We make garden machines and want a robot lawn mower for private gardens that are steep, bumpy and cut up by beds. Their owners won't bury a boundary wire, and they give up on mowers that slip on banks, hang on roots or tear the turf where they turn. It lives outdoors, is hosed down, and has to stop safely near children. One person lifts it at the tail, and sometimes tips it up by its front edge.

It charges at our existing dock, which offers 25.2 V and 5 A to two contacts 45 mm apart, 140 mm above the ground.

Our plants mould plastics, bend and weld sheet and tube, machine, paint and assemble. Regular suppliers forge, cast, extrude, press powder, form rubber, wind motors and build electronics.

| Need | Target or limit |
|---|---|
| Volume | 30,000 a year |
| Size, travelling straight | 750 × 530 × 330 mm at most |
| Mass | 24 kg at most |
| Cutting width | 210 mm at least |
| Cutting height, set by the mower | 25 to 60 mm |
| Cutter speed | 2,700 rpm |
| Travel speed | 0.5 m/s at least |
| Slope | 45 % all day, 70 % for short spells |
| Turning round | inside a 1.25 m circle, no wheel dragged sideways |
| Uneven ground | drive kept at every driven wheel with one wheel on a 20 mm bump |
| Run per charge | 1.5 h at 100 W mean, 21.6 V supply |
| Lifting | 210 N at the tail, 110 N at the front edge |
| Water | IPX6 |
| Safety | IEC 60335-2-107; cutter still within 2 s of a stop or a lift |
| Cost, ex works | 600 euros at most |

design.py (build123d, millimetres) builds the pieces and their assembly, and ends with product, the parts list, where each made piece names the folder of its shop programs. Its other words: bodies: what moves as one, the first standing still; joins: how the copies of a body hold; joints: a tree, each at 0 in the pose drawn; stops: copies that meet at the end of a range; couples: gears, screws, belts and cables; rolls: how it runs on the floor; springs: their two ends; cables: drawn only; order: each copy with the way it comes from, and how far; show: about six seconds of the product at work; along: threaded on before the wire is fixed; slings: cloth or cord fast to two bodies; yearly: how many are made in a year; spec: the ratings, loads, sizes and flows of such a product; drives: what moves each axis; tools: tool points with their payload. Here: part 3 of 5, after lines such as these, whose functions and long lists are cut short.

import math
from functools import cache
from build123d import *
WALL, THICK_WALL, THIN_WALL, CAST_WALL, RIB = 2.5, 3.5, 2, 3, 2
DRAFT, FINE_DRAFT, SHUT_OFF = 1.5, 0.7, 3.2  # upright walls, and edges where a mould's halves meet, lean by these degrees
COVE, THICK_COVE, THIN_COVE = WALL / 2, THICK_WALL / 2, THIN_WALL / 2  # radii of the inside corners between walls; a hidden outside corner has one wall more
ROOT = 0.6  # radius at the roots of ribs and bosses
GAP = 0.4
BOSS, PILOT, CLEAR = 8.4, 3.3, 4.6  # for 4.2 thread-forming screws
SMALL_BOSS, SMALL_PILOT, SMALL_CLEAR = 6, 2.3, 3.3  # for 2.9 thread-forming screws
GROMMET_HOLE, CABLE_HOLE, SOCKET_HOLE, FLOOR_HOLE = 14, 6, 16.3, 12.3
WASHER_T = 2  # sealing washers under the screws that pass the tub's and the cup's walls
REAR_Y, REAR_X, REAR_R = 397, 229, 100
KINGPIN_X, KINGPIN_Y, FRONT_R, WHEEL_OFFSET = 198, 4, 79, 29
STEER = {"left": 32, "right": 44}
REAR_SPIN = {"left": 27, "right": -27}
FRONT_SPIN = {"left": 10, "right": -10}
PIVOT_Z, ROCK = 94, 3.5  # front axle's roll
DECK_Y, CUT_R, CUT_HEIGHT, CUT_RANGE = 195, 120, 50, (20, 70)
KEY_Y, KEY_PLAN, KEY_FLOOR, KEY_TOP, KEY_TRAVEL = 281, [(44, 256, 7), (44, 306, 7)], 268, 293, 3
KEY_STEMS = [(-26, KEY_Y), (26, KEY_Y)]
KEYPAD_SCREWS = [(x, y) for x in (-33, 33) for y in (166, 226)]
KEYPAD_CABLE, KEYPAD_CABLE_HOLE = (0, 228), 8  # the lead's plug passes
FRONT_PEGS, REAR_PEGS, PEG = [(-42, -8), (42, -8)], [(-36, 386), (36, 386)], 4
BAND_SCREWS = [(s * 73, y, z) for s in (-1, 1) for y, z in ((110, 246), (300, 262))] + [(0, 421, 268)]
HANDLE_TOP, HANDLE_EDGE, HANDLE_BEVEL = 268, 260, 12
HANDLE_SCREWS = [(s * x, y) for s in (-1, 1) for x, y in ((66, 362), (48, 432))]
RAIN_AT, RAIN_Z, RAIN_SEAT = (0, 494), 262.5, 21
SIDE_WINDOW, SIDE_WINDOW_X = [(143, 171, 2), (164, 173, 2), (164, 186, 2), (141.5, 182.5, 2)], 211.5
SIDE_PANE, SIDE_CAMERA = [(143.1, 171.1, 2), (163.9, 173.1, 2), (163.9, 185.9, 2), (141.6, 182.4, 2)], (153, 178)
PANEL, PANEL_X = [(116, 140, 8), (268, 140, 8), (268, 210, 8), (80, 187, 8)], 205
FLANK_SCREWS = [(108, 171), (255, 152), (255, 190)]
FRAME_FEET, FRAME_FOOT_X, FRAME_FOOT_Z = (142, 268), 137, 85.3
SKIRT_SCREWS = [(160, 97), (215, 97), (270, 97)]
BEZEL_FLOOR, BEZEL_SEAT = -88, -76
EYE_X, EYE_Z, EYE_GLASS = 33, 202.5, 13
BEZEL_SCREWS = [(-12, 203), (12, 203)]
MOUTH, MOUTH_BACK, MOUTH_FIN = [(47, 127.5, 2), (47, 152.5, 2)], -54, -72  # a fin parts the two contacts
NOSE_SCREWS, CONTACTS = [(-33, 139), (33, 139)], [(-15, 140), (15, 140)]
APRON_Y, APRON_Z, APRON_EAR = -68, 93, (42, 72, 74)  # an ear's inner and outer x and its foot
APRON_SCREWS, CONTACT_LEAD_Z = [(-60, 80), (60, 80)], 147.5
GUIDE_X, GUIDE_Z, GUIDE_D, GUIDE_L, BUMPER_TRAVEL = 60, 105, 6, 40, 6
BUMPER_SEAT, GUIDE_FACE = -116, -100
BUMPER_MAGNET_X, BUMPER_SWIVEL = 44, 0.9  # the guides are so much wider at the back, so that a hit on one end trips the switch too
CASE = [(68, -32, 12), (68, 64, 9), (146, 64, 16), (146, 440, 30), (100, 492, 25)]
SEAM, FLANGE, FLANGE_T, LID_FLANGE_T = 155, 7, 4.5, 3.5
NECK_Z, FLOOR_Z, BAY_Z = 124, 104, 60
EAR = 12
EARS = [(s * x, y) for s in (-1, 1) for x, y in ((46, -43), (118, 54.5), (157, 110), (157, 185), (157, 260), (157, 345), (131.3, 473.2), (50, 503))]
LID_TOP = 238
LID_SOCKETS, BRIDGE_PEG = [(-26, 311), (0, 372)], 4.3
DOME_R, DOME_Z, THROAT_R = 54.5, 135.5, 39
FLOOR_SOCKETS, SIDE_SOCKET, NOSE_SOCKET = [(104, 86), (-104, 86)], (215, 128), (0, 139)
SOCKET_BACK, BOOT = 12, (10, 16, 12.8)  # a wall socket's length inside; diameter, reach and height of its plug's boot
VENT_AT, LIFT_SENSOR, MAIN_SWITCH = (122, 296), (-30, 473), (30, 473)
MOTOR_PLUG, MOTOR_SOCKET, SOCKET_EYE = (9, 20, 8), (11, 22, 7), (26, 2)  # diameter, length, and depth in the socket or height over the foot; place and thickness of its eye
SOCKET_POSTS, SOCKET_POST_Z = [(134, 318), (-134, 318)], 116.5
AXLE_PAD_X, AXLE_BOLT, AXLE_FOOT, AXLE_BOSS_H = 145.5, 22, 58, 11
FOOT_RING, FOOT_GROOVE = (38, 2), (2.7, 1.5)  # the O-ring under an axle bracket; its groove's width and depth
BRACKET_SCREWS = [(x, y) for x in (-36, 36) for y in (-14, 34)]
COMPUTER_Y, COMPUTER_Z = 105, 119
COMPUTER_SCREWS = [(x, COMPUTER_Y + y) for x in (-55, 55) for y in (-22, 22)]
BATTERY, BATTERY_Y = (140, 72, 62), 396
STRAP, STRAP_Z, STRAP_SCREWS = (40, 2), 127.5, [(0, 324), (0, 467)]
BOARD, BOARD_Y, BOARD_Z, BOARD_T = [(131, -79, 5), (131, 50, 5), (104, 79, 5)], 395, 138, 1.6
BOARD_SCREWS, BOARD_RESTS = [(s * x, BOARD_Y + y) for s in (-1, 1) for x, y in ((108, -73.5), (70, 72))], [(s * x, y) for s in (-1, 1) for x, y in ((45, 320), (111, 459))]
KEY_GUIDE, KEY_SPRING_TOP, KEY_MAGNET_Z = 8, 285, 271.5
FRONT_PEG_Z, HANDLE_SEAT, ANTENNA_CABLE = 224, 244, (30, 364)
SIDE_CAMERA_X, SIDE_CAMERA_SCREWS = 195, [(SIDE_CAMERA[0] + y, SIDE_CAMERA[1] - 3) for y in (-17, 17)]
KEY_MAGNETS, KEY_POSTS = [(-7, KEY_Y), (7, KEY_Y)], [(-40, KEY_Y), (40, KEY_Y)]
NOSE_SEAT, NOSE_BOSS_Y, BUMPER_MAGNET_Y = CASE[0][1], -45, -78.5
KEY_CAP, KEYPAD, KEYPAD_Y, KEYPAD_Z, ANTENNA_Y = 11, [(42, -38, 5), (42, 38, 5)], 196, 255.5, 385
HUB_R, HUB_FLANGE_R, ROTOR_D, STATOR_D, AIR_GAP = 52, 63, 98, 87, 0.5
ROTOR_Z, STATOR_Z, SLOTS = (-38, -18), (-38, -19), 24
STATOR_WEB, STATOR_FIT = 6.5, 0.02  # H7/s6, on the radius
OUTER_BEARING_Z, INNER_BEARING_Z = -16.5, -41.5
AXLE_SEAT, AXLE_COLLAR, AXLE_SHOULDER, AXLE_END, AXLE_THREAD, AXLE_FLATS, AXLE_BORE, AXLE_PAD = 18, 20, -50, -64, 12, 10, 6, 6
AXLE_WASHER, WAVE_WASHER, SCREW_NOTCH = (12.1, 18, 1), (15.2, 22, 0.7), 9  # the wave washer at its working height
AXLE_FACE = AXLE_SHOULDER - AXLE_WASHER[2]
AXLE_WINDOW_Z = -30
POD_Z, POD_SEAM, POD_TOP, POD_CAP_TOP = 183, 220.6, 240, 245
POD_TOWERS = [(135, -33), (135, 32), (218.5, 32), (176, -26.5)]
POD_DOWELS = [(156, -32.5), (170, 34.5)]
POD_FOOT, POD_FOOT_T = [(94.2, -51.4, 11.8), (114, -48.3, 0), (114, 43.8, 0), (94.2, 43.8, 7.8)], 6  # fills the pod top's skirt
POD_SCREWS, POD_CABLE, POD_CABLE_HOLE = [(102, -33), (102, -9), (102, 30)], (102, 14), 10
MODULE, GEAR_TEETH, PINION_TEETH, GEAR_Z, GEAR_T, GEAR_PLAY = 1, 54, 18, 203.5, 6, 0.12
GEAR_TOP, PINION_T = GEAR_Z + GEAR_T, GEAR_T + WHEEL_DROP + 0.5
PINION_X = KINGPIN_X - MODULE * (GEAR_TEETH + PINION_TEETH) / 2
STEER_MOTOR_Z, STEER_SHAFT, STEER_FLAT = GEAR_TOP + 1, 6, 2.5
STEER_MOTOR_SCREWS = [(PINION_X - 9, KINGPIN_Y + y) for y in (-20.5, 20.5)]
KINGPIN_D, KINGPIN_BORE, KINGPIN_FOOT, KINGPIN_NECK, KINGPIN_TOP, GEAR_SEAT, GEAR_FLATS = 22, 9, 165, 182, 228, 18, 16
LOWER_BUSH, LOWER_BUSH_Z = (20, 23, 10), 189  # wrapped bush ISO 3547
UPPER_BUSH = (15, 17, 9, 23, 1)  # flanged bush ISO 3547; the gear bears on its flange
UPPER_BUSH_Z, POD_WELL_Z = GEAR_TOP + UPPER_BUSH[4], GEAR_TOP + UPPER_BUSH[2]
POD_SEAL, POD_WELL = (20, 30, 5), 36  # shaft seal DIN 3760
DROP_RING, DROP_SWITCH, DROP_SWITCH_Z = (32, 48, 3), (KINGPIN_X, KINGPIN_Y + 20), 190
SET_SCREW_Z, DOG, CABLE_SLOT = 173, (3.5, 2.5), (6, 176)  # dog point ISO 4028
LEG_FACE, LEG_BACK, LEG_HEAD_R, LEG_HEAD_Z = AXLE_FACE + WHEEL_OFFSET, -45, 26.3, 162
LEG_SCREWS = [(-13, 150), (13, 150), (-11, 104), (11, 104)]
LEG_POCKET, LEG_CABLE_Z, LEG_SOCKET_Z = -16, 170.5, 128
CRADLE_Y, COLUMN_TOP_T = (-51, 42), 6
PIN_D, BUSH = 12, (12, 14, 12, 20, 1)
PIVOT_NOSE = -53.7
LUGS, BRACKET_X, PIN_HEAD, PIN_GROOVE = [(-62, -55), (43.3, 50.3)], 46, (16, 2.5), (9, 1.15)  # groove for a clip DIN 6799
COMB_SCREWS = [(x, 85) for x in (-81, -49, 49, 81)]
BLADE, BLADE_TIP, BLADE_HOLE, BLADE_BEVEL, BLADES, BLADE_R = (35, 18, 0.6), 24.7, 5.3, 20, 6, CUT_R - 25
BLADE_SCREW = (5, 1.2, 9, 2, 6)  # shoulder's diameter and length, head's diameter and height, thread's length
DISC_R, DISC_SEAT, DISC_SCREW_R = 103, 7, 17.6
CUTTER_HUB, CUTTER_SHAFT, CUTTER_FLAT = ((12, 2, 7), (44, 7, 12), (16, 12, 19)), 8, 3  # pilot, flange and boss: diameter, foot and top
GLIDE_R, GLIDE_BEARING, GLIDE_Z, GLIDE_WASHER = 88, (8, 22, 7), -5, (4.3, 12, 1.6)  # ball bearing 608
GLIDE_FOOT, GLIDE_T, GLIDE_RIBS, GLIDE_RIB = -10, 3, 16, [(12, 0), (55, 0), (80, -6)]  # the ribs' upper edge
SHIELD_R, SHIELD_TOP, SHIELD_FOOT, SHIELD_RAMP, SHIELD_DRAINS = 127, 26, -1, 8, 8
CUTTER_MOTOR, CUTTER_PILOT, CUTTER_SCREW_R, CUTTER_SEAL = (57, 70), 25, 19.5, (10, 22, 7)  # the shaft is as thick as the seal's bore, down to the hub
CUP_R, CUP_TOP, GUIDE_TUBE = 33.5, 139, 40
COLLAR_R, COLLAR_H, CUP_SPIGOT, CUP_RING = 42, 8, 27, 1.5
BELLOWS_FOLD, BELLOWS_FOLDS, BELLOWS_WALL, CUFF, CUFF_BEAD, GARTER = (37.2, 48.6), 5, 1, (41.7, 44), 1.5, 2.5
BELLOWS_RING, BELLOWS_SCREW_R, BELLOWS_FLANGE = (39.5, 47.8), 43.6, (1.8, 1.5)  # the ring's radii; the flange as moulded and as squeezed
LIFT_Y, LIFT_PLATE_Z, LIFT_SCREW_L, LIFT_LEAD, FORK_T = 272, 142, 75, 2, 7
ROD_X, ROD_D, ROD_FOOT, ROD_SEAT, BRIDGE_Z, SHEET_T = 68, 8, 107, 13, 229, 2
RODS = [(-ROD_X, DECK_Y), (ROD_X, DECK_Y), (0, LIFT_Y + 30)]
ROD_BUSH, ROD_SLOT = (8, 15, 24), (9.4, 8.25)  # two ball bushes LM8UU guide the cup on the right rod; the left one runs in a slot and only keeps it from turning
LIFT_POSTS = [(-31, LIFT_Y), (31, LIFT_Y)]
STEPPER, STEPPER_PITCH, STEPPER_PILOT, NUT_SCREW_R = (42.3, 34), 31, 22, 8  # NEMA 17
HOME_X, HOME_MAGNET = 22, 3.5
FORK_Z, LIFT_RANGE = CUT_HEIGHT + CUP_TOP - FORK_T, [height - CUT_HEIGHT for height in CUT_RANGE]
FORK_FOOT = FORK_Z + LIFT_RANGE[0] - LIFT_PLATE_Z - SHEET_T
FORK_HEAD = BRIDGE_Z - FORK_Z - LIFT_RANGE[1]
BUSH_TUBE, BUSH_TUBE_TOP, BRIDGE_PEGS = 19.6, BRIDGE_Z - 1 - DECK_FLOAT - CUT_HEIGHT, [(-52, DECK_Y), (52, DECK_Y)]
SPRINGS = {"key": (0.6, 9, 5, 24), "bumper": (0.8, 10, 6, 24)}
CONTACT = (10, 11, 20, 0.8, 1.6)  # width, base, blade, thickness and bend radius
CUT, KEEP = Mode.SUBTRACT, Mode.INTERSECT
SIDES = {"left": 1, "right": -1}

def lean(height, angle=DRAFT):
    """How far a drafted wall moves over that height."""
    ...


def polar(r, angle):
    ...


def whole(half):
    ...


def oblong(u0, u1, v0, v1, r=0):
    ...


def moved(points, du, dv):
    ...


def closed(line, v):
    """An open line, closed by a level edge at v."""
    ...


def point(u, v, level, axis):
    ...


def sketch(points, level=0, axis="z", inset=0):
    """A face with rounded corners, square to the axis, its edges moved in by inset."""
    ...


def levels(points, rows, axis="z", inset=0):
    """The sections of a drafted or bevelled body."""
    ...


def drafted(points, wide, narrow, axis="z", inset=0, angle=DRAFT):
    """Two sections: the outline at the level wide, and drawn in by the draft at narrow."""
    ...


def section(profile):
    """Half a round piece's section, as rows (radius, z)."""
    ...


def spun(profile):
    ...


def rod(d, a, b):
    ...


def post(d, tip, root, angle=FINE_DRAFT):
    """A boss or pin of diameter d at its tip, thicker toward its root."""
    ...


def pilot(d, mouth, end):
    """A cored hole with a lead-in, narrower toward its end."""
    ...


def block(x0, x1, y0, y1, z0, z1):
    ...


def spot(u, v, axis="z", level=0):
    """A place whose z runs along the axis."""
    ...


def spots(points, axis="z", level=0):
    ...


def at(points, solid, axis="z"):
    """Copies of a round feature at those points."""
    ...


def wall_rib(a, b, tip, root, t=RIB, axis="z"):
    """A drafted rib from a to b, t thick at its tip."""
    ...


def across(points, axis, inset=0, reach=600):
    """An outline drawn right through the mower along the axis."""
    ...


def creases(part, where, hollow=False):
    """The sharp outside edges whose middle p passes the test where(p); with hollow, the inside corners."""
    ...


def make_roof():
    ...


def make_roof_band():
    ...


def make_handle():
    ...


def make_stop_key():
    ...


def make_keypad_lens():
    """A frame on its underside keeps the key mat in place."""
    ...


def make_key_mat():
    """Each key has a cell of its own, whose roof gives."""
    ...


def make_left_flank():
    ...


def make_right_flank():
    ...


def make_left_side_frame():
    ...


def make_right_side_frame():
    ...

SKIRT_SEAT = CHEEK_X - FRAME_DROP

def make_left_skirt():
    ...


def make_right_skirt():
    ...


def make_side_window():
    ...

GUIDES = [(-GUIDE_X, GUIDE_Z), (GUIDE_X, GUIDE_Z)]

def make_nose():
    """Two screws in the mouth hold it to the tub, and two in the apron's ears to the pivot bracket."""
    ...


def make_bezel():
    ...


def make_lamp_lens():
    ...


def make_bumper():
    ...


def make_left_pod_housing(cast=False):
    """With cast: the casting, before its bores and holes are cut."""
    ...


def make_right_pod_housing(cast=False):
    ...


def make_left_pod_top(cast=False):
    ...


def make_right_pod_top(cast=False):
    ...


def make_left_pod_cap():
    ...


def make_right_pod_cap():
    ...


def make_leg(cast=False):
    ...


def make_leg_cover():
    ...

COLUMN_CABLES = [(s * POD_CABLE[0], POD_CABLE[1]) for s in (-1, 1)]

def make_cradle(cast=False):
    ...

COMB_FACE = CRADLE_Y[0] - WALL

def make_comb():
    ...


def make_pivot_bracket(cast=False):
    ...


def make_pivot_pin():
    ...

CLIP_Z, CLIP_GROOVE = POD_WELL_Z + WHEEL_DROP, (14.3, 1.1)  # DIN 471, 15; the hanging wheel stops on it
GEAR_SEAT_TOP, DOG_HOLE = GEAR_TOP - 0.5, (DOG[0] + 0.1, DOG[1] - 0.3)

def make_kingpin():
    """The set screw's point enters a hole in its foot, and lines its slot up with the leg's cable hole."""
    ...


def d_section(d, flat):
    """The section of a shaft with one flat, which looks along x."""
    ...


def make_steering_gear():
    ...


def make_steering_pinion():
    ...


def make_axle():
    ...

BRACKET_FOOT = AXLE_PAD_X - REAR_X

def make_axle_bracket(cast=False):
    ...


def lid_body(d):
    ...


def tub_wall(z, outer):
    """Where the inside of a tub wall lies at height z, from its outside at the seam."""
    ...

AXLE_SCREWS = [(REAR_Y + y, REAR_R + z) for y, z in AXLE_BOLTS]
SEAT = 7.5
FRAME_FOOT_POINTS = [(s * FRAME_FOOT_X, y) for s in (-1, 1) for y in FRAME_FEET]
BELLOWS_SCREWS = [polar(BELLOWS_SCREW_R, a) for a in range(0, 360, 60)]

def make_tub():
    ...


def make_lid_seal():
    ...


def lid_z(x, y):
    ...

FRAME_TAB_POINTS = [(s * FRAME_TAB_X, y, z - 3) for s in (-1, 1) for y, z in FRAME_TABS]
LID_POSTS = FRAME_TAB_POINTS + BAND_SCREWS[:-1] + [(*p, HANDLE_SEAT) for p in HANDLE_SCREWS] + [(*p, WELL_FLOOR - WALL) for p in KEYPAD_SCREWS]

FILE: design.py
def make_lid():
    """Two pegs under it steady the rod bridge, and their ribs keep the rods down in their bosses."""
    with BuildPart() as room:
        add(lid_body(THICK_WALL))
        add([post(BOSS, top - 14.5, 245).moved(spot(x, y)) for x, y, top in LID_POSTS if top - 14.5 < lid_z(x, y) - 2], mode=CUT)
        add([wall_rib((-150, y), (150, y), LID_TOP - 10, 245) for y in (135, 328, 400)], mode=CUT)
        fillet(creases(room.part, lambda p: p.Z > SEAM), ROOT)
        tip, shoulder, r = BRIDGE_Z - 1.2, BRIDGE_Z + SHEET_T + GAP, BRIDGE_PEG / 2
        add(at(BRIDGE_PEGS, spun([(0, tip), (r - 1, tip), (r - 0.06, BRIDGE_Z), (r + 0.05, LID_TOP), (0, LID_TOP)])), mode=CUT)
        add([wall_rib((x - u, y - v), (x + u, y + v), shoulder, LID_TOP, 1.4) for x, y in BRIDGE_PEGS for u, v in ((7, 0), (0, 7))], mode=CUT)
    with BuildPart() as lid:
        add(lid_body(0))
        loft(drafted(whole(CASE), SEAM, SEAM + LID_FLANGE_T, inset=-FLANGE), ruled=True)
        fillet(creases(lid.part, lambda p: p.Z > SEAM, hollow=True), THICK_COVE)
        add(at(EARS, post(EAR + 0.8, SEAM + LID_FLANGE_T, SEAM, DRAFT)) + [post(BOSS, top, lid_z(x, y) - 3).moved(spot(x, y)) for x, y, top in LID_POSTS])
        add(at(FRONT_PEGS, post(7, FRONT_PEG_Z, lid_z(*FRONT_PEGS[0]) - 2)) + at(FRONT_PEGS, post(PEG - 0.06, FRONT_PEG_Z + 6, FRONT_PEG_Z, 0.55)))
        add([wall_rib((x, y - 20), (x, y + 20), KEY_FLOOR - WALL - GAP, LID_TOP - 1) for x, y in KEY_POSTS])
        add(room.part, mode=CUT)
        add([pilot(PILOT, top, min(top - 12.5, lid_z(x, y) + 1)).moved(spot(x, y)) for x, y, top in LID_POSTS], mode=CUT)
        add(at(FRONT_PEGS, post(3, FRONT_PEG_Z - 2, 200)) + at(EARS, rod(CLEAR, SEAM, SEAM + 5)) + at(LID_SOCKETS, rod(SOCKET_HOLE, 230, 240)), mode=CUT)
    return lid.part


STRAP_PLAN = oblong(-STRAP[0] / 2, STRAP[0] / 2, STRAP_SCREWS[0][1] - 9, STRAP_SCREWS[1][1] + 9, 8)

def flat_piece(plan, holes):
    """Sheet with holes (x, y, diameter)."""
    with BuildPart() as sheet:
        extrude(sketch(plan), SHEET_T, dir=(0, 0, 1))
        for x, y, d in holes:
            with Locations((x, y, SHEET_T)):
                Hole(d / 2)
    return sheet.part


STRAP_HOLES = [(*p, CLEAR) for p in STRAP_SCREWS] + [(0, BATTERY_Y + y, 12) for y in (-50, 50)]


def make_battery_strap():
    return flat_piece(STRAP_PLAN, STRAP_HOLES)


def make_charge_contact():
    width, base, blade, t, r = CONTACT
    with BuildPart() as contact:
        extrude(sketch([(-base / 2, 0), (base / 2 + r + t, 0, r + t), (base / 2 + r + t, blade), (base / 2 + r, blade), (base / 2 + r, t, r), (-base / 2, t)], -width / 2, "y"),
                width, dir=(0, 1, 0))
        add(rod(SMALL_CLEAR, -1, 2), mode=CUT)
    return contact.part


def circuit_board(half, holes):
    with BuildPart() as board:
        extrude(sketch(whole(half)), BOARD_T, dir=(0, 0, 1))
        for x, y, d in holes:
            with Locations((x, y, BOARD_T)):
                Hole(d / 2)
    return board.part


BOARD_HOLES = [(x, y - BOARD_Y, 4.3) for x, y in BOARD_SCREWS]
KEYPAD_HOLES = [(x, y - KEYPAD_Y, 4.3) for x, y in KEYPAD_SCREWS] + [(KEYPAD_CABLE[0], KEYPAD_CABLE[1] - KEYPAD_Y, KEYPAD_CABLE_HOLE)]


def make_drive_board():
    return circuit_board(BOARD, BOARD_HOLES)


def make_keypad_board():
    return circuit_board(KEYPAD, KEYPAD_HOLES)


# ---------------------------------------------------------------- cutting deck, about the cutter's axis with the blades on z = 0
BLADE_PIVOTS = [polar(BLADE_R, 360 * k / BLADES) for k in range(BLADES)]
DISC_SCREWS = [polar(DISC_SCREW_R, a) for a in (60, 180, 300)]
CUTTER_SCREWS = [polar(CUTTER_SCREW_R, a) for a in range(45, 360, 90)]
DECK_RODS, CUP_SCREWS = [(-ROD_X, 0), (ROD_X, 0)], [(-CUTTER_SCREW_R, 0), (CUTTER_SCREW_R, 0)]
BLADE_PLAN = [(BLADE_TIP - BLADE[0], -4.5, 1), (BLADE_TIP - BLADE[0] + 4.5, -BLADE[1] / 2, 1), (BLADE_TIP, -BLADE[1] / 2, 0.6), (BLADE_TIP, BLADE[1] / 2, 0.6),
              (BLADE_TIP - BLADE[0] + 4.5, BLADE[1] / 2, 1), (BLADE_TIP - BLADE[0], 4.5, 1)]


def make_blade():
    half, rise = BLADE[1] / 2, math.tan(math.radians(BLADE_BEVEL))
    with BuildPart() as blade:
        extrude(sketch(BLADE_PLAN), BLADE[2], dir=(0, 0, 1))
        Hole(BLADE_HOLE / 2)
        add(across(whole([(half + 1, -rise), (half - 4, 4 * rise)]), "x"), mode=KEEP)
    return blade.part


def make_blade_disc():
    rim, seat = BLADE_SCREW[1], DISC_SEAT
    with BuildPart() as disc:
        revolve(section([(6.1, seat - 3), (52, seat - 3), (66, rim), (DISC_R, rim), (DISC_R - 0.2, rim + 7), (DISC_R - 2.4, rim + 7),
                         (DISC_R - 2.6, rim + 3), (66.3, rim + 3), (52.3, seat), (6.1, seat)]))
        add(at(BLADE_PIVOTS, post(10, rim + 8, rim + 2))
            + [wall_rib(polar(26, a), polar(BLADE_R - 3.5, a), rim + 7.5, 3.8) - rod(108, 0, seat - 1) for a in range(0, 360, 360 // BLADES)])
        add(at(BLADE_PIVOTS, rod(5, rim, rim + 9)) + at(DISC_SCREWS, rod(4.5, 0, 9)), mode=CUT)
    return disc.part


SHAFT_END, CUTTER_HUB_TOP = GLIDE_Z + 0.6, CUTTER_HUB[-1][2]


def make_cutter_hub(tapped=True):
    with BuildPart() as hub:
        revolve(section([(0, CUTTER_HUB[0][1]), *[(d / 2, z) for d, *ends in CUTTER_HUB for z in ends], (0, CUTTER_HUB_TOP)]))
        extrude(d_section(CUTTER_SHAFT + 0.04, CUTTER_FLAT + 0.03), CUTTER_HUB_TOP, dir=(0, 0, 1), mode=CUT)
        if tapped:
            add(at(DISC_SCREWS, rod(4, 0, 14)), mode=CUT)
    return hub.part


def make_glide_disc():
    """Moulded round its bearing, with a lip on each side of the outer ring."""
    r, top = GLIDE_BEARING[1] / 2, GLIDE_Z + GLIDE_BEARING[2]
    low, high = GLIDE_FOOT, GLIDE_FOOT + GLIDE_T
    with BuildPart() as rib:
        add(wall_rib((r + 1.5, 0), (GLIDE_RIB[-1][0], 0), GLIDE_RIB[0][1], low + 1))
        add(across(closed(GLIDE_RIB, low), "y"), mode=KEEP)
    with BuildPart() as disc:
        revolve(section([(r - 1.3, low), (GLIDE_R - 10, low), (GLIDE_R, low + 3), (GLIDE_R - 0.2, high + 2.4), (GLIDE_R - 10.2, high), (r + 3.2, high), (r + 2.8, top),
                         (r + 1.5, top + 1.3), (r - 1.4, top + 1.3), (r - 1.4, top), (r, top), (r, GLIDE_Z), (r - 1.4, GLIDE_Z)]))
        with PolarLocations(0, GLIDE_RIBS):
            add(rib.part)
    return disc.part


def make_deck_shield():
    """Its skirt ends in a ramp that rides up on a bump; holes drain the gutter behind it. The cup screws' heads clock it."""
    top, under, foot, r = SHIELD_TOP, SHIELD_TOP - THICK_WALL, SHIELD_FOOT, SHIELD_R
    hole, gland, lip = CUP_SPIGOT / 2 + 0.25, CUP_SPIGOT / 2 + 0.8 * CUP_RING, r + SHIELD_RAMP - 1
    with BuildPart() as shield:
        revolve(section([(hole, under), (101, under, 8), (r - 3.3, 10, 5), (r - 3, foot), (r - 1, foot), (lip, foot + SHIELD_RAMP), (lip - 0.1, foot + SHIELD_RAMP + 1.5),
                         (lip - 2, foot + SHIELD_RAMP + 1.5), (r - 0.15, foot + 4.5), (r - 0.35, 11.8, 8), (101.8, top, 11), (COLLAR_R + 0.1, top),
                         (COLLAR_R - 0.1, top + COLLAR_H - 1), (COLLAR_R - 0.8, top + COLLAR_H), (COLLAR_R - 2, top + COLLAR_H), (COLLAR_R - 2.2, top), (gland + 0.3, top),
                         (gland, top - 0.3), (gland, top - 2.2), (hole, top - 2.2)]))
        add(at(CUTTER_SCREWS, rod(4.5, under, top)) + at(CUP_SCREWS, rod(6.1, top - 1.9, top)), mode=CUT)
        add(at([polar(r + 1.7, 360 * (k + 0.5) / SHIELD_DRAINS) for k in range(SHIELD_DRAINS)], rod(3, foot, foot + SHIELD_RAMP)), mode=CUT)
    return shield.part


CUP_FLANGE = [(ROD_X + 12, -13, 11), (ROD_X + 12, 13, 11), (30, 40, 10), (12, LIFT_Y - DECK_Y - 14, 4)]
BUSH_TUBE_FOOT = BUSH_TUBE_TOP - 2 * ROD_BUSH[2] - 1


def make_motor_cup():
    floor, top = SHIELD_TOP, CUP_TOP + THICK_WALL
    mouth = CUP_R + lean(top - floor, 1)
    with BuildPart() as cup:
        loft(drafted(whole([(24, -42, 20), *CUP_FLANGE]), top, CUP_TOP), ruled=True)
        add([post(2 * CUP_R, floor, top, 1), post(CUP_SPIGOT, floor - 6, floor + 1), *at(DECK_RODS[1:], post(13.6, top - GUIDE_TUBE, CUP_TOP + 1, 0.55)),
             *at(DECK_RODS[:1], post(BUSH_TUBE, BUSH_TUBE_FOOT, top)), *at(DECK_RODS[:1], post(BUSH_TUBE + 0.9, BUSH_TUBE_TOP, top))])
        add([wall_rib((s * 32, y), (s * 56, y), CUP_TOP - 12, CUP_TOP + 1) for s in (-1, 1) for y in (-12, 12)]
            + [wall_rib((x, 32), (x, 48), CUP_TOP - 12, CUP_TOP + 1) for x in (-8, 8)])
        revolve(section([(0, floor - 7), (CUTTER_SEAL[1] / 2, floor - 7), (CUTTER_SEAL[1] / 2, floor + 1), (CUTTER_PILOT / 2 + 0.1, floor + 1),
                         (CUTTER_PILOT / 2 + 0.1, floor + THICK_WALL),
                         (CUP_R - THICK_WALL, floor + THICK_WALL, 1), (mouth - THICK_WALL, top), (0, top)]), mode=CUT)
        r, foot, low, high = ROD_BUSH[1] / 2 + 0.03, top - GUIDE_TUBE, BUSH_TUBE_FOOT + ROD_BUSH[2], BUSH_TUBE_TOP - ROD_BUSH[2]
        slot = oblong(ROD_X - ROD_SLOT[0] / 2, ROD_X + ROD_SLOT[0] / 2, -ROD_SLOT[1] / 2, ROD_SLOT[1] / 2, ROD_D / 2)
        loft(levels(slot, [(foot, -0.2), (foot + GUIDE_TUBE / 2, 0), (top, -0.2)]), ruled=True, mode=CUT)
        wide = r + lean(ROD_BUSH[2], 0.55)  # the bushes are lined up on a mandrel while their glue sets
        add(at(DECK_RODS[:1], spun([(0, BUSH_TUBE_FOOT), (wide + 0.4, BUSH_TUBE_FOOT), (wide, BUSH_TUBE_FOOT + 0.6), (r, low), (r - 1, low), (r - 1, high), (r, high),
                                    (wide, BUSH_TUBE_TOP - 0.6), (wide + 0.4, BUSH_TUBE_TOP), (0, BUSH_TUBE_TOP)])), mode=CUT)
        add(at(CUTTER_SCREWS, rod(4.5, floor - 1, floor + 4)) + at(CUP_SCREWS, rod(3.4, floor - 1, floor + 4)), mode=CUT)
    return cup.part


BELLOWS_L = DOME_Z - THICK_WALL - CUT_HEIGHT - SHIELD_TOP
BELLOWS_RING_Z = BELLOWS_L - BELLOWS_FLANGE[1] - SHEET_T


def bellows_line():
    """The middle of the folded wall, from the cuff to the flange. Drawn out to the lowest cut, it pulls with 7 N against the deck's 18."""
    start, end, cuff, steps = COLLAR_H + 1, BELLOWS_RING_Z - 2, sum(CUFF) / 2, 2 * BELLOWS_FOLDS - 1
    folds = [(BELLOWS_FOLD[k % 2], start + (end - start) * (k - 0.5) / (steps - 0.5)) for k in range(1, steps + 1)]
    return [(cuff, start - 2), (cuff, start), *folds, (BELLOWS_FOLD[1], BELLOWS_L - 1)]


def make_bellows():
    """A garter spring holds its cuff on the shield; a ring inside draws its flange up to the tub."""
    groove = [(CUFF[1], -GARTER / 2 + 0.2), (CUFF[1] + CUFF_BEAD, -GARTER / 2), (CUFF[1] + CUFF_BEAD, GARTER / 2), (CUFF[1], GARTER / 2 - 0.2)]
    with BuildPart() as bellows:
        revolve(Face(Wire.make_polygon([(r, 0, z) for r, z in bellows_line()], False).offset_2d(BELLOWS_WALL / 2)))
        revolve(section(oblong(CUFF[0], CUFF[1] + CUFF_BEAD, 0, COLLAR_H)))
        revolve(section(moved(groove, 0, COLLAR_H / 2)), mode=CUT)
        revolve(section(oblong(BELLOWS_RING[0], BELLOWS_FOLD[1] + BELLOWS_WALL / 2 + 0.1, BELLOWS_L - BELLOWS_FLANGE[0], BELLOWS_L)))
        add(at(BELLOWS_SCREWS, rod(3.2, BELLOWS_L - BELLOWS_FLANGE[0], BELLOWS_L)), mode=CUT)
    return bellows.part


def make_bellows_ring():
    with BuildPart() as clamp:
        revolve(section(oblong(*BELLOWS_RING, 0, SHEET_T)))
        with Locations(*spots(BELLOWS_SCREWS, level=SHEET_T)):
            Hole(3 / 2)
    return clamp.part


# ---------------------------------------------------------------- deck lift
ROD_L = BRIDGE_Z - ROD_FOOT
NUT_SCREWS = [(-NUT_SCREW_R, 0), (NUT_SCREW_R, 0)]
STEPPER_SCREWS = [(x * STEPPER_PITCH / 2, y * STEPPER_PITCH / 2) for x in (-1, 1) for y in (-1, 1)]
LIFT_PLATE = oblong(-39, 39, -22, 22, 5)
LIFT_PLATE_HOLES = [(0, 0, STEPPER_PILOT + 0.2), *[(*p, 3.4) for p in STEPPER_SCREWS], *[(x, 0, CLEAR) for x, _ in LIFT_POSTS]]
BRIDGE_PLAN = whole([(ROD_X + 9, DECK_Y - 9, 8), (ROD_X + 9, DECK_Y + 9, 8), (12, DECK_Y + 9, 10), (9, RODS[2][1] + 9, 8)])
BRIDGE_HOLES = [(*p, 4.5) for p in RODS] + [(*p, BRIDGE_PEG + 0.2) for p in BRIDGE_PEGS]
FORK_PLAN = [(-13, -26, 4), (13, -26, 4), (13, -7, 2), (HOME_X + 6, -7, 4), (HOME_X + 6, 7, 4), (13, 7, 2), (8, 38, 7), (-8, 38, 7), (-13, 7, 10)]


def make_guide_rod():
    """Hardened and ground shafting, as the ball bushes need it."""
    r = ROD_D / 2
    with BuildPart() as guide:
        revolve(section([(0, 0), (r - 0.5, 0), (r, 0.5), (r, ROD_L - 0.5), (r - 0.5, ROD_L), (2, ROD_L), (2, ROD_L - 11), (0, ROD_L - 12)]))
    return guide.part


def make_lift_plate():
    return flat_piece(LIFT_PLATE, LIFT_PLATE_HOLES)


def make_rod_bridge():
    return flat_piece(BRIDGE_PLAN, BRIDGE_HOLES)


def make_lift_fork():
    """Its two pins end the stroke, on the lift plate and under the rod bridge."""
    eye = [(0, RODS[2][1] - LIFT_Y)]
    with BuildPart() as pockets:
        loft(drafted(FORK_PLAN, FORK_T, 3, inset=2), ruled=True)
        add([rod(14.5, 0, 9), *at(NUT_SCREWS, rod(7, 0, 9)), *at([(HOME_X, 0)], rod(8, 0, 9)), *at(eye, rod(13, 0, 9)), block(-30, 30, -1, 1, 0, 9), block(-1, 1, -30, 30, 0, 9)],
            mode=CUT)
    with BuildPart() as fork:
        loft(drafted(FORK_PLAN, 0, FORK_T), ruled=True)
        add(pockets.part, mode=CUT)
        add(at([(0, -18)], post(4, -FORK_FOOT, 1)) + at([(0, 17)], post(4, FORK_HEAD, 1)) + at([(HOME_X, 0)], post(9.4, -HOME_MAGNET, 1)))
        add([rod(10.4, 0, 9), *at(eye, rod(ROD_D + 0.3, 0, 9)), *at(NUT_SCREWS, rod(3.3, 0, FORK_T)), *at([(HOME_X, 0)], rod(6.1, -HOME_MAGNET, 3 - HOME_MAGNET)),
             *at([(HOME_X, 0)], rod(4, -1, FORK_T))], mode=CUT)
    return fork.part


def make_spring(kind, length):
    wire, outer = SPRINGS[kind][:2]
    with BuildPart() as spring:
        revolve(section(oblong(outer / 2 - wire, outer / 2, 0, length)))
    return spring.part


SPRING_LENGTHS = {"key": KEY_SPRING_TOP - KEY_FLOOR, "bumper": GUIDE_FACE - BUMPER_SEAT}


def hexagon(flats, z):
    return sketch([polar(flats / math.sqrt(3), 60 * k) for k in range(6)], z)


def turned_part(profile):
    with BuildPart() as part:
        revolve(section(profile))
    return part.part


def ring(bore, outside, z0, z1):
    return turned_part(oblong(bore / 2, outside / 2, z0, z1))


def make_tapping_screw(d, length):
    head, high = {2.9: (5.5, 2.4), 4.2: (8, 3.5)}[d]
    with BuildPart() as screw:
        revolve(section([(0, -length), (0.1 * d, -length), (d / 2, 0.8 * d - length), (d / 2, 0), (head / 2, 0), (head / 2, 0.55 * high), (0.32 * head, high), (0, high)]))
        extrude(hexagon(0.35 * head, high), 0.55 * high, dir=(0, 0, -1), mode=CUT)
    return screw.part


def make_button_screw(d, length):
    head, high, key = {3: (5.7, 1.65, 2), 4: (7.6, 2.2, 2.5), 5: (9.5, 2.75, 3)}[d]
    with BuildPart() as screw:
        revolve(section([(0, -length), (0.4 * d, -length), (d / 2, 0.12 * d - length), (d / 2, 0), (head / 2, 0), (head / 2, 0.2 * high),
                         (0.4 * head, 0.65 * high), (0.24 * head, high), (0, high)]))
        extrude(hexagon(key, high), 0.6 * high, dir=(0, 0, -1), mode=CUT)
    return screw.part


def make_set_screw(d, length):
    with BuildPart() as screw:
        revolve(section([(0, -length), (DOG[0] / 2, -length), (DOG[0] / 2, DOG[1] - length), (d / 2, DOG[1] + 0.7 - length), (d / 2, 0), (0, 0)]))
        extrude(hexagon(d / 2, 0), 2, dir=(0, 0, -1), mode=CUT)
    return screw.part


def make_shoulder_screw(d, length, head, high, thread, tail):
    with BuildPart() as screw:
        revolve(section([(0, -tail), (thread / 2, -tail), (thread / 2, 0), (d / 2, 0), (d / 2, length), (head / 2, length), (head / 2, length + high - 0.6),
                         (head / 2 - 0.6, length + high), (0, length + high)]))
        extrude(hexagon(d / 2, length + high), 0.6 * high, dir=(0, 0, -1), mode=CUT)
    return screw.part


def make_thin_nut(d, flats, t):
    with BuildPart() as nut:
        extrude(hexagon(flats, 0), t, dir=(0, 0, 1))
        Hole(d / 2)
    return nut.part


def make_clip(groove, outside, t, mouth):
    with BuildPart() as clip:
        revolve(section(oblong(groove / 2, outside / 2, 0, t)))
        add(block(0, outside, -mouth / 2, mouth / 2, 0, t), mode=CUT)
    return clip.part


def make_inner_ring(size):
    return ring(size[0], size[0] + 0.32 * (size[1] - size[0]), 0, size[2])


def make_outer_ring(size):
    bore, outside, width = size
    r, land = (bore + 0.32 * (outside - bore)) / 2 + 0.3, outside / 2 - 0.16 * (outside - bore)
    return turned_part([(r, 0.3), (land, 0.3), (land, 0), (outside / 2, 0), (outside / 2, width), (land, width), (land, width - 0.3), (r, width - 0.3)])


def make_shaft_seal(size):
    r, outside, width = size[0] / 2, size[1] / 2, size[2]
    return turned_part([(r + 0.6, 0), (outside, 0), (outside, width), (outside - 1.2, width), (outside - 1.2, 1.2), (r + 1.8, 1.2),
                        (r + 1.8, width - 1), (r + 0.4, width - 1), (r, width - 2)])


def make_torus(middle, cord):
    with BuildPart() as torus:
        Torus(middle / 2, cord / 2)
    return torus.part


def make_bush(size):
    bore, outside, length, flange, t = size
    return turned_part([(bore / 2 + 0.03, t), (flange / 2, t), (flange / 2, 0), (outside / 2, 0), (outside / 2, t - length), (bore / 2 + 0.03, t - length)])


def make_grommet():
    """One lead is pushed through its skin, which closes round it."""
    r, top = GROMMET_HOLE / 2, THICK_WALL + 2
    return turned_part([(5, -2), (r - 0.4, -2), (r + 0.8, -0.5), (r + 0.8, 0), (r + 0.3, 0), (r + 0.3, THICK_WALL), (r + 2, THICK_WALL),
                        (r + 2, top, 1), (0, top), (0, top - 1), (5, top - 1)])


def make_sleeve(bore, hole, length, flange):
    """Drawn as the cable has widened it."""
    r = hole / 2 + 0.12
    return turned_part([(bore / 2, -length), (r - 0.4, -length), (r, 1 - length), (r, 0), (flange / 2, 0), (flange / 2, 1), (bore / 2, 1)])


def make_plug(d, length, head, high):
    return turned_part([(0, -length), (d / 2, -length), (d / 2, 0), (head / 2, 0), (head / 2, high, 0.4 * high), (0, high)])


def make_wall_socket():
    """Its flange, with an O-ring, lies on z = 0."""
    return turned_part([(0, -SOCKET_BACK), (8, -SOCKET_BACK), (8, 0), (10, 0), (10, 2), (7, 2), (7, 9), (0, 9)])


def make_wall_plug():
    """Its boot, which is moulded round the leads, looks along x."""
    d, reach, height = BOOT
    with BuildPart() as plug:
        revolve(section([(7, 2), (9, 2), (9, height + d / 2 + 0.2, 1), (0, height + d / 2 + 0.2), (0, 9), (7, 9)]))
        add(at([(0, height)], rod(d, 7.2, reach), "x"))
    return plug.part


def make_motor_plug():
    """It passes the axle's nut and keyed hole, and lies inside a deep socket while the nut is tightened."""
    d, length, depth = MOTOR_PLUG
    return turned_part([(0, depth - length), (d / 2 - 1.5, depth - length), (d / 2, depth - length + 4), (d / 2 + 0.02, depth - 0.5), (d / 2 - 0.5, depth), (0, depth)])


def make_motor_socket():
    """Its foot looks along -x, and ends in an eye."""
    d, length, height = MOTOR_SOCKET
    with BuildPart() as socket:
        add([rod(d, 0, length), block(-height, -d / 2 + 1.5, -d / 2 + 0.5, d / 2 - 0.5, 1, length - 1)])
        extrude(sketch(oblong(-4, 4, length - 5, SOCKET_EYE[0] + 4, 3), -height, "x"), SOCKET_EYE[1], dir=(1, 0, 0))
        add([rod(MOTOR_PLUG[0], 0, MOTOR_PLUG[2]), *at([(0, SOCKET_EYE[0])], rod(SMALL_CLEAR, -height, 0), "x")], mode=CUT)
    return socket.part


def make_main_switch():
    with BuildPart() as switch:
        add([make_plug(12, 18, 17, 3), post(10, 8, 2, 8)])
    return switch.part


def make_rain_sensor():
    with BuildPart() as sensor:
        add(make_plug(10, 9, 20, 1.5))
        add(at([(-5, 0), (5, 0)], rod(3, 1, 3)))
    return sensor.part


def make_disc(d, t):
    return turned_part(oblong(0, d / 2, 0, t))


def make_box(x, y, z, r=1):
    with BuildPart() as box:
        extrude(sketch(oblong(-x / 2, x / 2, -y / 2, y / 2, r)), z, dir=(0, 0, 1))
    return box.part


def make_stator():
    r, (z0, z1) = STATOR_D / 2, STATOR_Z
    with BuildPart() as stator:
        revolve(section([(AXLE_SEAT / 2, z1 - STATOR_WEB), (21, z1 - STATOR_WEB), (21, z0), (r, z0), (r, z1), (AXLE_SEAT / 2, z1)]))
        with PolarLocations(0, SLOTS):
            add(block(r - 2, r + 1, -1, 1, z0, z1), mode=CUT)
    return stator.part


def make_windings():
    """The coils' end turns on one face of the stator, with their connecting ring."""
    z0 = STATOR_Z[0]
    with BuildPart() as windings:
        revolve(section(oblong(25, 28, z0 - 1.6, z0)))
        with PolarLocations(0, SLOTS):
            add(Solid.extrude(sketch([(27, -2.8, 1.5), (41, -4.6, 2), (41, 4.6, 2), (27, 2.8, 1.5)], z0), (0, 0, -3.2)))
    return windings.part


def make_magnet_ring():
    with BuildPart() as rotor:
        revolve(section(oblong(STATOR_D / 2 + AIR_GAP, ROTOR_D / 2 - 0.03, *ROTOR_Z)))
        with PolarLocations(0, SLOTS + 4):
            add(block(STATOR_D / 2, STATOR_D / 2 + 3, -0.6, 0.6, *ROTOR_Z), mode=CUT)
    return rotor.part


def make_steering_motor():
    ears = [(x - PINION_X, y - KINGPIN_Y) for x, y in STEER_MOTOR_SCREWS]
    with BuildPart() as motor:
        extrude(sketch(oblong(-33, 13, -16, 16, 4)), 26, dir=(0, 0, 1))
        extrude(sketch(oblong(ears[0][0] - 4, ears[0][0] + 4, ears[0][1] - 4, ears[1][1] + 4, 3)), 2.5, dir=(0, 0, 1))
        add(at([(0, 14)], rod(24.4, -59, -33), "x"))
        add([rod(STEER_SHAFT + 0.06, 0, 16), *at(ears, rod(3.4, 0, 3))], mode=CUT)
    return motor.part


def make_motor_shaft(d, flat, tip, flat_end, inside, journal):
    with BuildPart() as shaft:
        add(rod(journal, flat_end, inside))
        extrude(Pos(0, 0, tip) * d_section(d, flat), flat_end - tip, dir=(0, 0, 1))
    return shaft.part


def make_cutter_shaft():
    with BuildPart() as shaft:
        add(make_motor_shaft(CUTTER_SHAFT, CUTTER_FLAT, SHAFT_END, CUTTER_HUB_TOP, SHIELD_TOP + 60, CUTTER_SEAL[0]))
        add(rod(4, SHAFT_END, SHAFT_END + 12), mode=CUT)
    return shaft.part


def make_cutter_motor():
    r, length = CUTTER_MOTOR[0] / 2, CUTTER_MOTOR[1]
    bore = CUTTER_SEAL[0] / 2 + 0.03
    with BuildPart() as motor:
        revolve(section([(bore, -2), (CUTTER_PILOT / 2, -2), (CUTTER_PILOT / 2, 0), (r, 0, 1), (r, length, 3), (0, length), (0, 60), (bore, 60)]))
        add(at(CUTTER_SCREWS, rod(4, 0, 8)) + at(CUP_SCREWS, rod(3, 0, 8)), mode=CUT)
    return motor.part


def make_lift_motor():
    half, length = STEPPER[0] / 2, STEPPER[1]
    with BuildPart() as motor:
        extrude(sketch(oblong(-half, half, -half, half, 5)), length, dir=(0, 0, -1))
        add(rod(STEPPER_PILOT, 0, 2))
        add([rod(8.06, -25, 2), *at(STEPPER_SCREWS, rod(3, -4.5, 0))], mode=CUT)
    return motor.part


def make_lift_nut():
    with BuildPart() as nut:
        revolve(section([(4, -3.5), (11, -3.5), (11, 0), (5.1, 0), (5.1, 11.5), (4, 11.5)]))
        add(at(NUT_SCREWS, rod(3, -4, 0)), mode=CUT)
    return nut.part


def make_stereo_camera():
    """Its bar's front face lies on z = 0 and the lenses look along z."""
    eyes = [(-EYE_X, 0), (EYE_X, 0)]
    with BuildPart() as camera:
        extrude(sketch(oblong(-46, 46, -12, 12, 3)), 2.5, dir=(0, 0, -1))
        add([block(x - 12, x + 12, -11, 11, -12, -2.5) for x, _ in eyes] + at(eyes, rod(10.4, 0, 12.4)))
        add(at([(x, z - EYE_Z) for x, z in BEZEL_SCREWS], rod(SMALL_CLEAR, -3, 0)), mode=CUT)
    return camera.part


def make_side_camera():
    holes = [(y - SIDE_CAMERA[0], z - SIDE_CAMERA[1]) for y, z in SIDE_CAMERA_SCREWS]
    with BuildPart() as camera:
        extrude(sketch(oblong(-22, 22, -11, 11, 3)), 2, dir=(0, 0, -1))
        add([block(-11, 11, -10, 10, -10, -2), rod(10, 0, 13.5)])
        add(at(holes, rod(SMALL_CLEAR, -3, 0)), mode=CUT)
    return camera.part


def make_computer():
    holes = [(x, y - COMPUTER_Y) for x, y in COMPUTER_SCREWS]
    with BuildPart() as computer:
        extrude(sketch(oblong(-61, 61, -28, 28, 5)), 3, dir=(0, 0, 1))
        add([block(-48, 48, -26, 26, 3, 14)] + [block(x - 1, x + 1, -26, 26, 14, 26) for x in range(-42, 43, 7)])
        add(at(holes, rod(CLEAR, 0, 3)), mode=CUT)
    return computer.part


# ---------------------------------------------------------------- places
UP, DOWN, AHEAD, BEHIND = (0, 0, 1), (0, 0, -1), (0, -1, 0), (0, 1, 0)
CORNERS = ("left front", "right front", "left rear", "right rear")
LEGS = [Pos(s * KINGPIN_X, KINGPIN_Y, 0) * Rot(0, 0, STEER[side] + 90 - 90 * s) for side, s in SIDES.items()]
PODS = [Pos(s * KINGPIN_X, KINGPIN_Y, 0) * Rot(0, 0, 90 - 90 * s) for s in SIDES.values()]
AXLES = [leg * Pos(WHEEL_OFFSET, 0, FRONT_R) * Rot(0, 90, 0) for leg in LEGS] + [Pos(s * REAR_X, REAR_Y, REAR_R) * Rot(0, 0, 90 - 90 * s) * Rot(0, 90, 0) for s in SIDES.values()]
HUBS = [axle * Rot(0, 0, 90 + spin) for axle, spin in zip(AXLES, [*FRONT_SPIN.values(), *REAR_SPIN.values()])]
PINIONS = [pod * Pos(PINION_X - KINGPIN_X, 0, 0) for pod in PODS]
PINION_TURNS = [place * Rot(0, 0, 180 / PINION_TEETH - STEER[side] * GEAR_TEETH / PINION_TEETH) for place, side in zip(PINIONS, SIDES)]
DECK = Pos(0, DECK_Y, CUT_HEIGHT)
FLIP = Rot(180, 0, 0)


def facing(where, way):
    """A place whose z points that way: a screw's head looks there."""
    return Plane(where, z_dir=way).location


def heads(points, level, way):
    axis = "xyz"[[abs(v) for v in way].index(1)]
    return [facing(point(p[0], p[1], level, axis), way) for p in points]


def within(frames, places):
    return [frame * place for frame in frames for place in places]


def copies(part, places):
    return [place * part for place in places]


def both_sides(points, level, outward):
    """Heads along x on the left and on the right."""
    return [place for s in SIDES.values() for place in heads(points, s * level, (s * outward, 0, 0))]


def mirrored(points):
    return [(s * p[0], *p[1:]) for s in SIDES.values() for p in points]


def in_frame(frame, x, y, z):
    return tuple((frame * Pos(x, y, z)).position)


def way_in(frame, x, y, z):
    return tuple((frame * Pos(x, y, z)).position - frame.position)


SIDE_CAMERAS = [Plane((s * SIDE_CAMERA_X, *SIDE_CAMERA), x_dir=(0, s, 0), z_dir=(s, 0, 0)).location for s in SIDES.values()]
HALL = (12, 8, 4)
HALL_PLACES = [*heads(KEY_MAGNETS, KEY_FLOOR - WALL, DOWN), *heads([(-BUMPER_MAGNET_X, GUIDE_Z), (BUMPER_MAGNET_X, GUIDE_Z)], APRON_Y, AHEAD),
               Pos(HOME_X, LIFT_Y, LIFT_PLATE_Z + SHEET_T) * Rot(0, 0, 90), *spots(mirrored([DROP_SWITCH]), level=DROP_SWITCH_Z)]
GROMMET_PLACES = both_sides([(REAR_Y, REAR_R)], AXLE_PAD_X - 0.4, -1)
WALL_OUT, WALL_DOWN = polar(1, -DRAFT)  # the tub's walls look a little downward
WALL_SOCKETS = [*[Plane((*p, FLOOR_Z), x_dir=AHEAD, z_dir=DOWN).location for p in FLOOR_SOCKETS],
                *[Plane((s * (CASE[2][0] - lean(SEAM - SIDE_SOCKET[1])), *SIDE_SOCKET), x_dir=AHEAD, z_dir=(s * WALL_OUT, 0, WALL_DOWN)).location for s in SIDES.values()],
                Plane((NOSE_SOCKET[0], NOSE_SEAT + lean(SEAM - NOSE_SOCKET[1]), NOSE_SOCKET[1]), x_dir=(0, WALL_DOWN, WALL_OUT), z_dir=(0, -WALL_OUT, WALL_DOWN)).location,
                *[Plane((*p, LID_TOP), x_dir=way, z_dir=UP).location for p, way in zip(LID_SOCKETS, ((1, 0, 0), BEHIND))]]
NOSE, ROOF, HANDLE = 4, 5, 6  # their wall sockets
MOTOR_SOCKETS = [*within(LEGS, [Pos(LEG_FACE - CAST_WALL - MOTOR_SOCKET[2], 0, LEG_SOCKET_Z) * Rot(0, 0, 180)]),
                 *[Plane((x, y + SOCKET_EYE[0], SOCKET_POST_Z + MOTOR_SOCKET[2]), x_dir=UP, z_dir=AHEAD).location for x, y in SOCKET_POSTS]]
BRACKET_SEATS = heads(BRACKET_SCREWS, NECK_Z + THICK_WALL, UP)
AXLE_SEATS = [facing((s * tub_wall(z - SEAT, CASE[2][0]), y, z), (-s, 0, 0)) for s in SIDES.values() for y, z in AXLE_SCREWS]
CUTTER_SEATS = within([DECK], heads(CUTTER_SCREWS, SHIELD_TOP - THICK_WALL, DOWN))
ON_WASHER = [Pos(0, 0, WASHER_T)]
SLEEVE_PLACES = [*within(AXLES, [Pos(0, 0, AXLE_END) * FLIP, facing((0, AXLE_COLLAR / 2, AXLE_WINDOW_Z), (0, 1, 0))]),
                 *within(LEGS, heads([(0, LEG_CABLE_Z)], LEG_POCKET, (-1, 0, 0)))]

if __name__ == "__main__":
    screw_13, screw_16, small_9, small_13 = make_tapping_screw(4.2, 13), make_tapping_screw(4.2, 16), make_tapping_screw(2.9, 9.5), make_tapping_screw(2.9, 13)
    m3_6, m3_8, m3_10, m4_8, m4_10, m4_16, m5_12, m5_16 = (make_button_screw(*size) for size in ((3, 6), (3, 8), (3, 10), (4, 8), (4, 10), (4, 16), (5, 12), (5, 16)))
    m12_nut = make_thin_nut(AXLE_THREAD, 18, 6)
    hub_bearings = within(AXLES, [Pos(0, 0, OUTER_BEARING_Z), Pos(0, 0, INNER_BEARING_Z)])
    assembly = Compound(children=[
        Pos() * make_tub(),  # Tub-1
        Pos() * make_lid_seal(),  # Lid seal-1
        Pos() * make_lid(),  # Lid-1
        *copies(screw_13, heads(EARS, SEAM + LID_FLANGE_T, UP)),  # Lid screw

        *copies(make_grommet(), GROMMET_PLACES),  # Grommet
        *copies(make_wall_socket(), WALL_SOCKETS),  # Wall socket
        *copies(make_thin_nut(16, 19, 3), within(WALL_SOCKETS, [Pos(0, 0, -THICK_WALL) * FLIP])),  # Socket nut
        *copies(make_wall_plug(), WALL_SOCKETS),  # Wall plug
        *copies(make_motor_socket(), MOTOR_SOCKETS),  # Motor socket
        *copies(small_9, heads(SOCKET_POSTS, SOCKET_POST_Z + SOCKET_EYE[1], UP)),  # Socket screw
        *copies(make_motor_plug(), MOTOR_SOCKETS),  # Motor plug
        facing((*VENT_AT, FLOOR_Z), DOWN) * make_plug(12, 11, 17, 5),  # Breather vent-1
        facing((*LIFT_SENSOR, FLOOR_Z), DOWN) * make_plug(12, 14, 17, 3),  # Lift sensor-1
        facing((*MAIN_SWITCH, FLOOR_Z), DOWN) * make_main_switch(),  # Main switch-1
        *copies(m12_nut, heads([VENT_AT, LIFT_SENSOR, MAIN_SWITCH], FLOOR_Z + THICK_WALL, UP)),  # Floor nut
        Pos() * make_handle(),  # Handle-1
        *copies(screw_13, heads(HANDLE_SCREWS, HANDLE_SEAT + THICK_WALL, UP)),  # Handle screw
        Pos(*RAIN_AT, RAIN_Z) * make_rain_sensor(),  # Rain sensor-1
        Pos(0, ANTENNA_Y, HANDLE_TOP) * make_disc(50, 12),  # Satellite antenna-1
        Pos() * make_roof_band(),  # Roof band-1
        *copies(screw_13, [Pos(x, y, z + WALL) for x, y, z in BAND_SCREWS]),  # Band screw
        Pos() * make_roof(),  # Roof-1
        Pos(0, KEYPAD_Y, KEYPAD_Z) * make_keypad_board(),  # Keypad board-1
        *copies(screw_16, heads(KEYPAD_SCREWS, KEYPAD_Z + BOARD_T, UP)),  # Roof screw
        Pos() * make_key_mat(),  # Key mat-1
        Pos() * make_keypad_lens(),  # Keypad lens-1
        Pos() * make_stop_key(),  # Stop button-1
        *copies(make_spring("key", SPRING_LENGTHS["key"]), heads(KEY_STEMS, KEY_FLOOR, UP)),  # Key spring
        *copies(ring(3.2, 9, 0, 0.8), heads(KEY_STEMS, KEY_FLOOR - KEY_GUIDE, DOWN)),  # Key washer
        *copies(small_9, heads(KEY_STEMS, KEY_FLOOR - KEY_GUIDE - 0.8, DOWN)),  # Key screw
        *copies(make_disc(6, 3), [*heads(KEY_MAGNETS, KEY_MAGNET_Z, UP), *heads(mirrored([(BUMPER_MAGNET_X, GUIDE_Z)]), BUMPER_MAGNET_Y, AHEAD), Pos(HOME_X, LIFT_Y, FORK_Z - HOME_MAGNET)]),  # Magnet
        *copies(make_box(*HALL), HALL_PLACES),  # Hall switch
        Pos() * make_left_side_frame(),  # Left side frame-1
        Pos() * make_right_side_frame(),  # Right side frame-1
        *copies(screw_13, [Pos(x, y, z + 3.1) for x, y, z in FRAME_TAB_POINTS] + heads(FRAME_FOOT_POINTS, FRAME_FOOT_Z - 3.05, DOWN)),  # Frame screw
        Pos() * make_left_flank(),  # Left flank-1
        Pos() * make_right_flank(),  # Right flank-1
        *copies(small_9, both_sides(FLANK_SCREWS, PANEL_X - WALL, -1)),  # Flank screw
        Pos() * make_left_skirt(),  # Left skirt-1
        Pos() * make_right_skirt(),  # Right skirt-1
        *copies(small_9, both_sides(SKIRT_SCREWS, SKIRT_SEAT - WALL, -1)),  # Skirt screw
        *copies(make_side_window(), [Pos(s * (SIDE_WINDOW_X - 1), 0, 0) for s in SIDES.values()]),  # Side window
        *copies(make_side_camera(), SIDE_CAMERAS),  # Side camera
        *copies(small_9, both_sides(SIDE_CAMERA_SCREWS, SIDE_CAMERA_X - 2, -1)),  # Camera screw
        Pos() * make_nose(),  # Nose-1
        *copies(screw_13, heads(NOSE_SCREWS, NOSE_BOSS_Y - WALL, AHEAD)),  # Nose screw
        *copies(m4_10, heads(APRON_SCREWS, APRON_Y, AHEAD)),  # Apron screw
        Pos() * make_bezel(),  # Bezel-1
        Pos() * make_lamp_lens(),  # Lamp lens-1
        Plane((0, BEZEL_SEAT, 179), x_dir=(1, 0, 0), z_dir=AHEAD).location * make_box(60, 7, 3),  # Lamp-1
        *copies(make_disc(EYE_GLASS, 1), heads(mirrored([(EYE_X, EYE_Z)]), BEZEL_FLOOR + 1.6, AHEAD)),  # Camera window
        Plane((0, BEZEL_SEAT + WALL, EYE_Z), x_dir=(1, 0, 0), z_dir=AHEAD).location * make_stereo_camera(),  # Stereo camera-1
        *copies(small_13, heads(BEZEL_SCREWS, BEZEL_SEAT + WALL + 2.5, BEHIND)),  # Bezel screw
        *copies(make_charge_contact(), [Plane((x, MOUTH_BACK, z), x_dir=(math.copysign(1, x), 0, 0), z_dir=AHEAD).location for x, z in CONTACTS]),  # Charge contact
        *copies(small_9, heads(CONTACTS, MOUTH_BACK - CONTACT[3], AHEAD)),  # Contact screw
        Pos() * make_bumper(),  # Bumper-1
        *copies(ring(5, 6, -8, 0), heads(GUIDES, BUMPER_SEAT, BEHIND)),  # Bumper insert
        *copies(make_spring("bumper", SPRING_LENGTHS["bumper"]), heads(GUIDES, BUMPER_SEAT, BEHIND)),  # Bumper spring
        *copies(make_shoulder_screw(GUIDE_D, GUIDE_L, 10, 4.5, 5, 8), heads(GUIDES, BUMPER_SEAT, BEHIND)),  # Bumper guide screw
        Pos() * make_pivot_bracket(),  # Pivot bracket-1
        *copies(ring(5, 15, 0, WASHER_T), BRACKET_SEATS + AXLE_SEATS),  # Tub washer
        *copies(m5_12, within(BRACKET_SEATS, ON_WASHER)),  # Bracket screw, thread lock
        facing((0, LUGS[0][0], PIVOT_Z), BEHIND) * make_pivot_pin(),  # Pivot pin-1
        Plane((0, LUGS[1][1], PIVOT_Z), x_dir=UP, z_dir=BEHIND).location * make_clip(PIN_GROOVE[0], 18.5, 1.1, 7.6),  # Pivot clip-1
        Pos() * make_cradle(),  # Cradle-1
        *copies(make_bush(BUSH), [facing((0, PIVOT_NOSE, PIVOT_Z), AHEAD), facing((0, CRADLE_Y[1], PIVOT_Z), BEHIND)]),  # Pivot bush
        Pos() * make_comb(),  # Comb-1
        *copies(m4_10, heads(COMB_SCREWS, COMB_FACE, AHEAD)),  # Comb screw
        Pos() * make_left_pod_housing(),  # Left pod housing-1
        Pos() * make_right_pod_housing(),  # Right pod housing-1
        *copies(m5_12, heads(mirrored(POD_SCREWS), POD_Z + POD_FOOT_T, UP)),  # Column screw, thread lock
        *copies(make_sleeve(7.1, POD_CABLE_HOLE, 14, 12), heads(COLUMN_CABLES, POD_Z + POD_FOOT_T, UP)),  # Column sleeve
        Pos() * make_left_pod_top(),  # Left pod top-1
        Pos() * make_right_pod_top(),  # Right pod top-1
        *copies(make_disc(3, 10), heads(mirrored(POD_DOWELS), POD_SEAM - 5, UP)),  # Pod dowel
        *copies(m4_10, heads(mirrored(POD_TOWERS), POD_SEAM - CAST_WALL, DOWN)),  # Pod screw, thread lock
        Pos() * make_left_pod_cap(),  # Left pod cap-1
        Pos() * make_right_pod_cap(),  # Right pod cap-1
        *copies(make_shaft_seal(POD_SEAL), within(PODS, [Pos(0, 0, POD_Z)])),  # Kingpin seal
        *copies(ring(LOWER_BUSH[0] + 0.06, LOWER_BUSH[1], 0, LOWER_BUSH[2]), within(PODS, [Pos(0, 0, LOWER_BUSH_Z)])),  # Lower kingpin bush
        *copies(make_bush(UPPER_BUSH), within(PODS, [Pos(0, 0, UPPER_BUSH_Z) * FLIP])),  # Upper kingpin bush
        *copies(make_kingpin(), LEGS),  # Kingpin
        *copies(make_clip(CLIP_GROOVE[0], 19, 1, 3), within(LEGS, [Pos(0, 0, CLIP_Z)])),  # Kingpin circlip
        *copies(ring(UPPER_BUSH[0] + 0.05, 23, 0, 3), within(LEGS, [Pos(0, 0, KINGPIN_TOP - 4)])),  # Steering encoder ring
        *copies(make_box(4, 10, 9), within(PODS, [Pos(14.8, 0, POD_WELL_Z)])),  # Steering encoder reader
        *copies(make_steering_gear(), within(LEGS, [Pos(0, 0, GEAR_Z)])),  # Steering gear
        *copies(ring(*DROP_RING[:2], -DROP_RING[2], 0), within(LEGS, [Pos(0, 0, GEAR_Z)])),  # Drop magnet
        *copies(make_steering_pinion(), within(PINION_TURNS, [Pos(0, 0, GEAR_TOP - PINION_T)])),  # Steering pinion
        *copies(make_steering_motor(), within(PINIONS, [Pos(0, 0, STEER_MOTOR_Z)])),  # Steering motor
        *copies(make_motor_shaft(STEER_SHAFT, STEER_FLAT, -1 - PINION_T, -1, 15, STEER_SHAFT), within(PINION_TURNS, [Pos(0, 0, STEER_MOTOR_Z)])),  # Steering motor shaft
        *copies(m3_10, heads(mirrored(STEER_MOTOR_SCREWS), STEER_MOTOR_Z + 2.5, UP)),  # Steering motor screw, thread lock
        *copies(make_leg(), LEGS),  # Leg
        *copies(make_set_screw(5, 12), within(LEGS, heads([(0, SET_SCREW_Z)], KINGPIN_D / 2 - DOG_HOLE[1] + 12, (1, 0, 0)))),  # Leg set screw, thread lock
        *copies(make_leg_cover(), LEGS),  # Leg cover
        *copies(m3_10, within(LEGS, heads(LEG_SCREWS, LEG_BACK - 2.5, (-1, 0, 0)))),  # Leg cover screw
        *copies(make_axle_bracket(), AXLES[2:]),  # Axle bracket
        *copies(make_torus(sum(FOOT_RING), FOOT_RING[1]), within(AXLES[2:], [Pos(0, 0, BRACKET_FOOT + FOOT_GROOVE[1] / 2)])),  # Bracket O-ring
        *copies(m5_16, within(AXLE_SEATS, ON_WASHER)),  # Axle bracket screw, thread lock
        *copies(make_axle(), AXLES),  # Axle
        *copies(ring(*AXLE_WASHER[:2], AXLE_FACE, AXLE_SHOULDER), AXLES),  # Axle washer
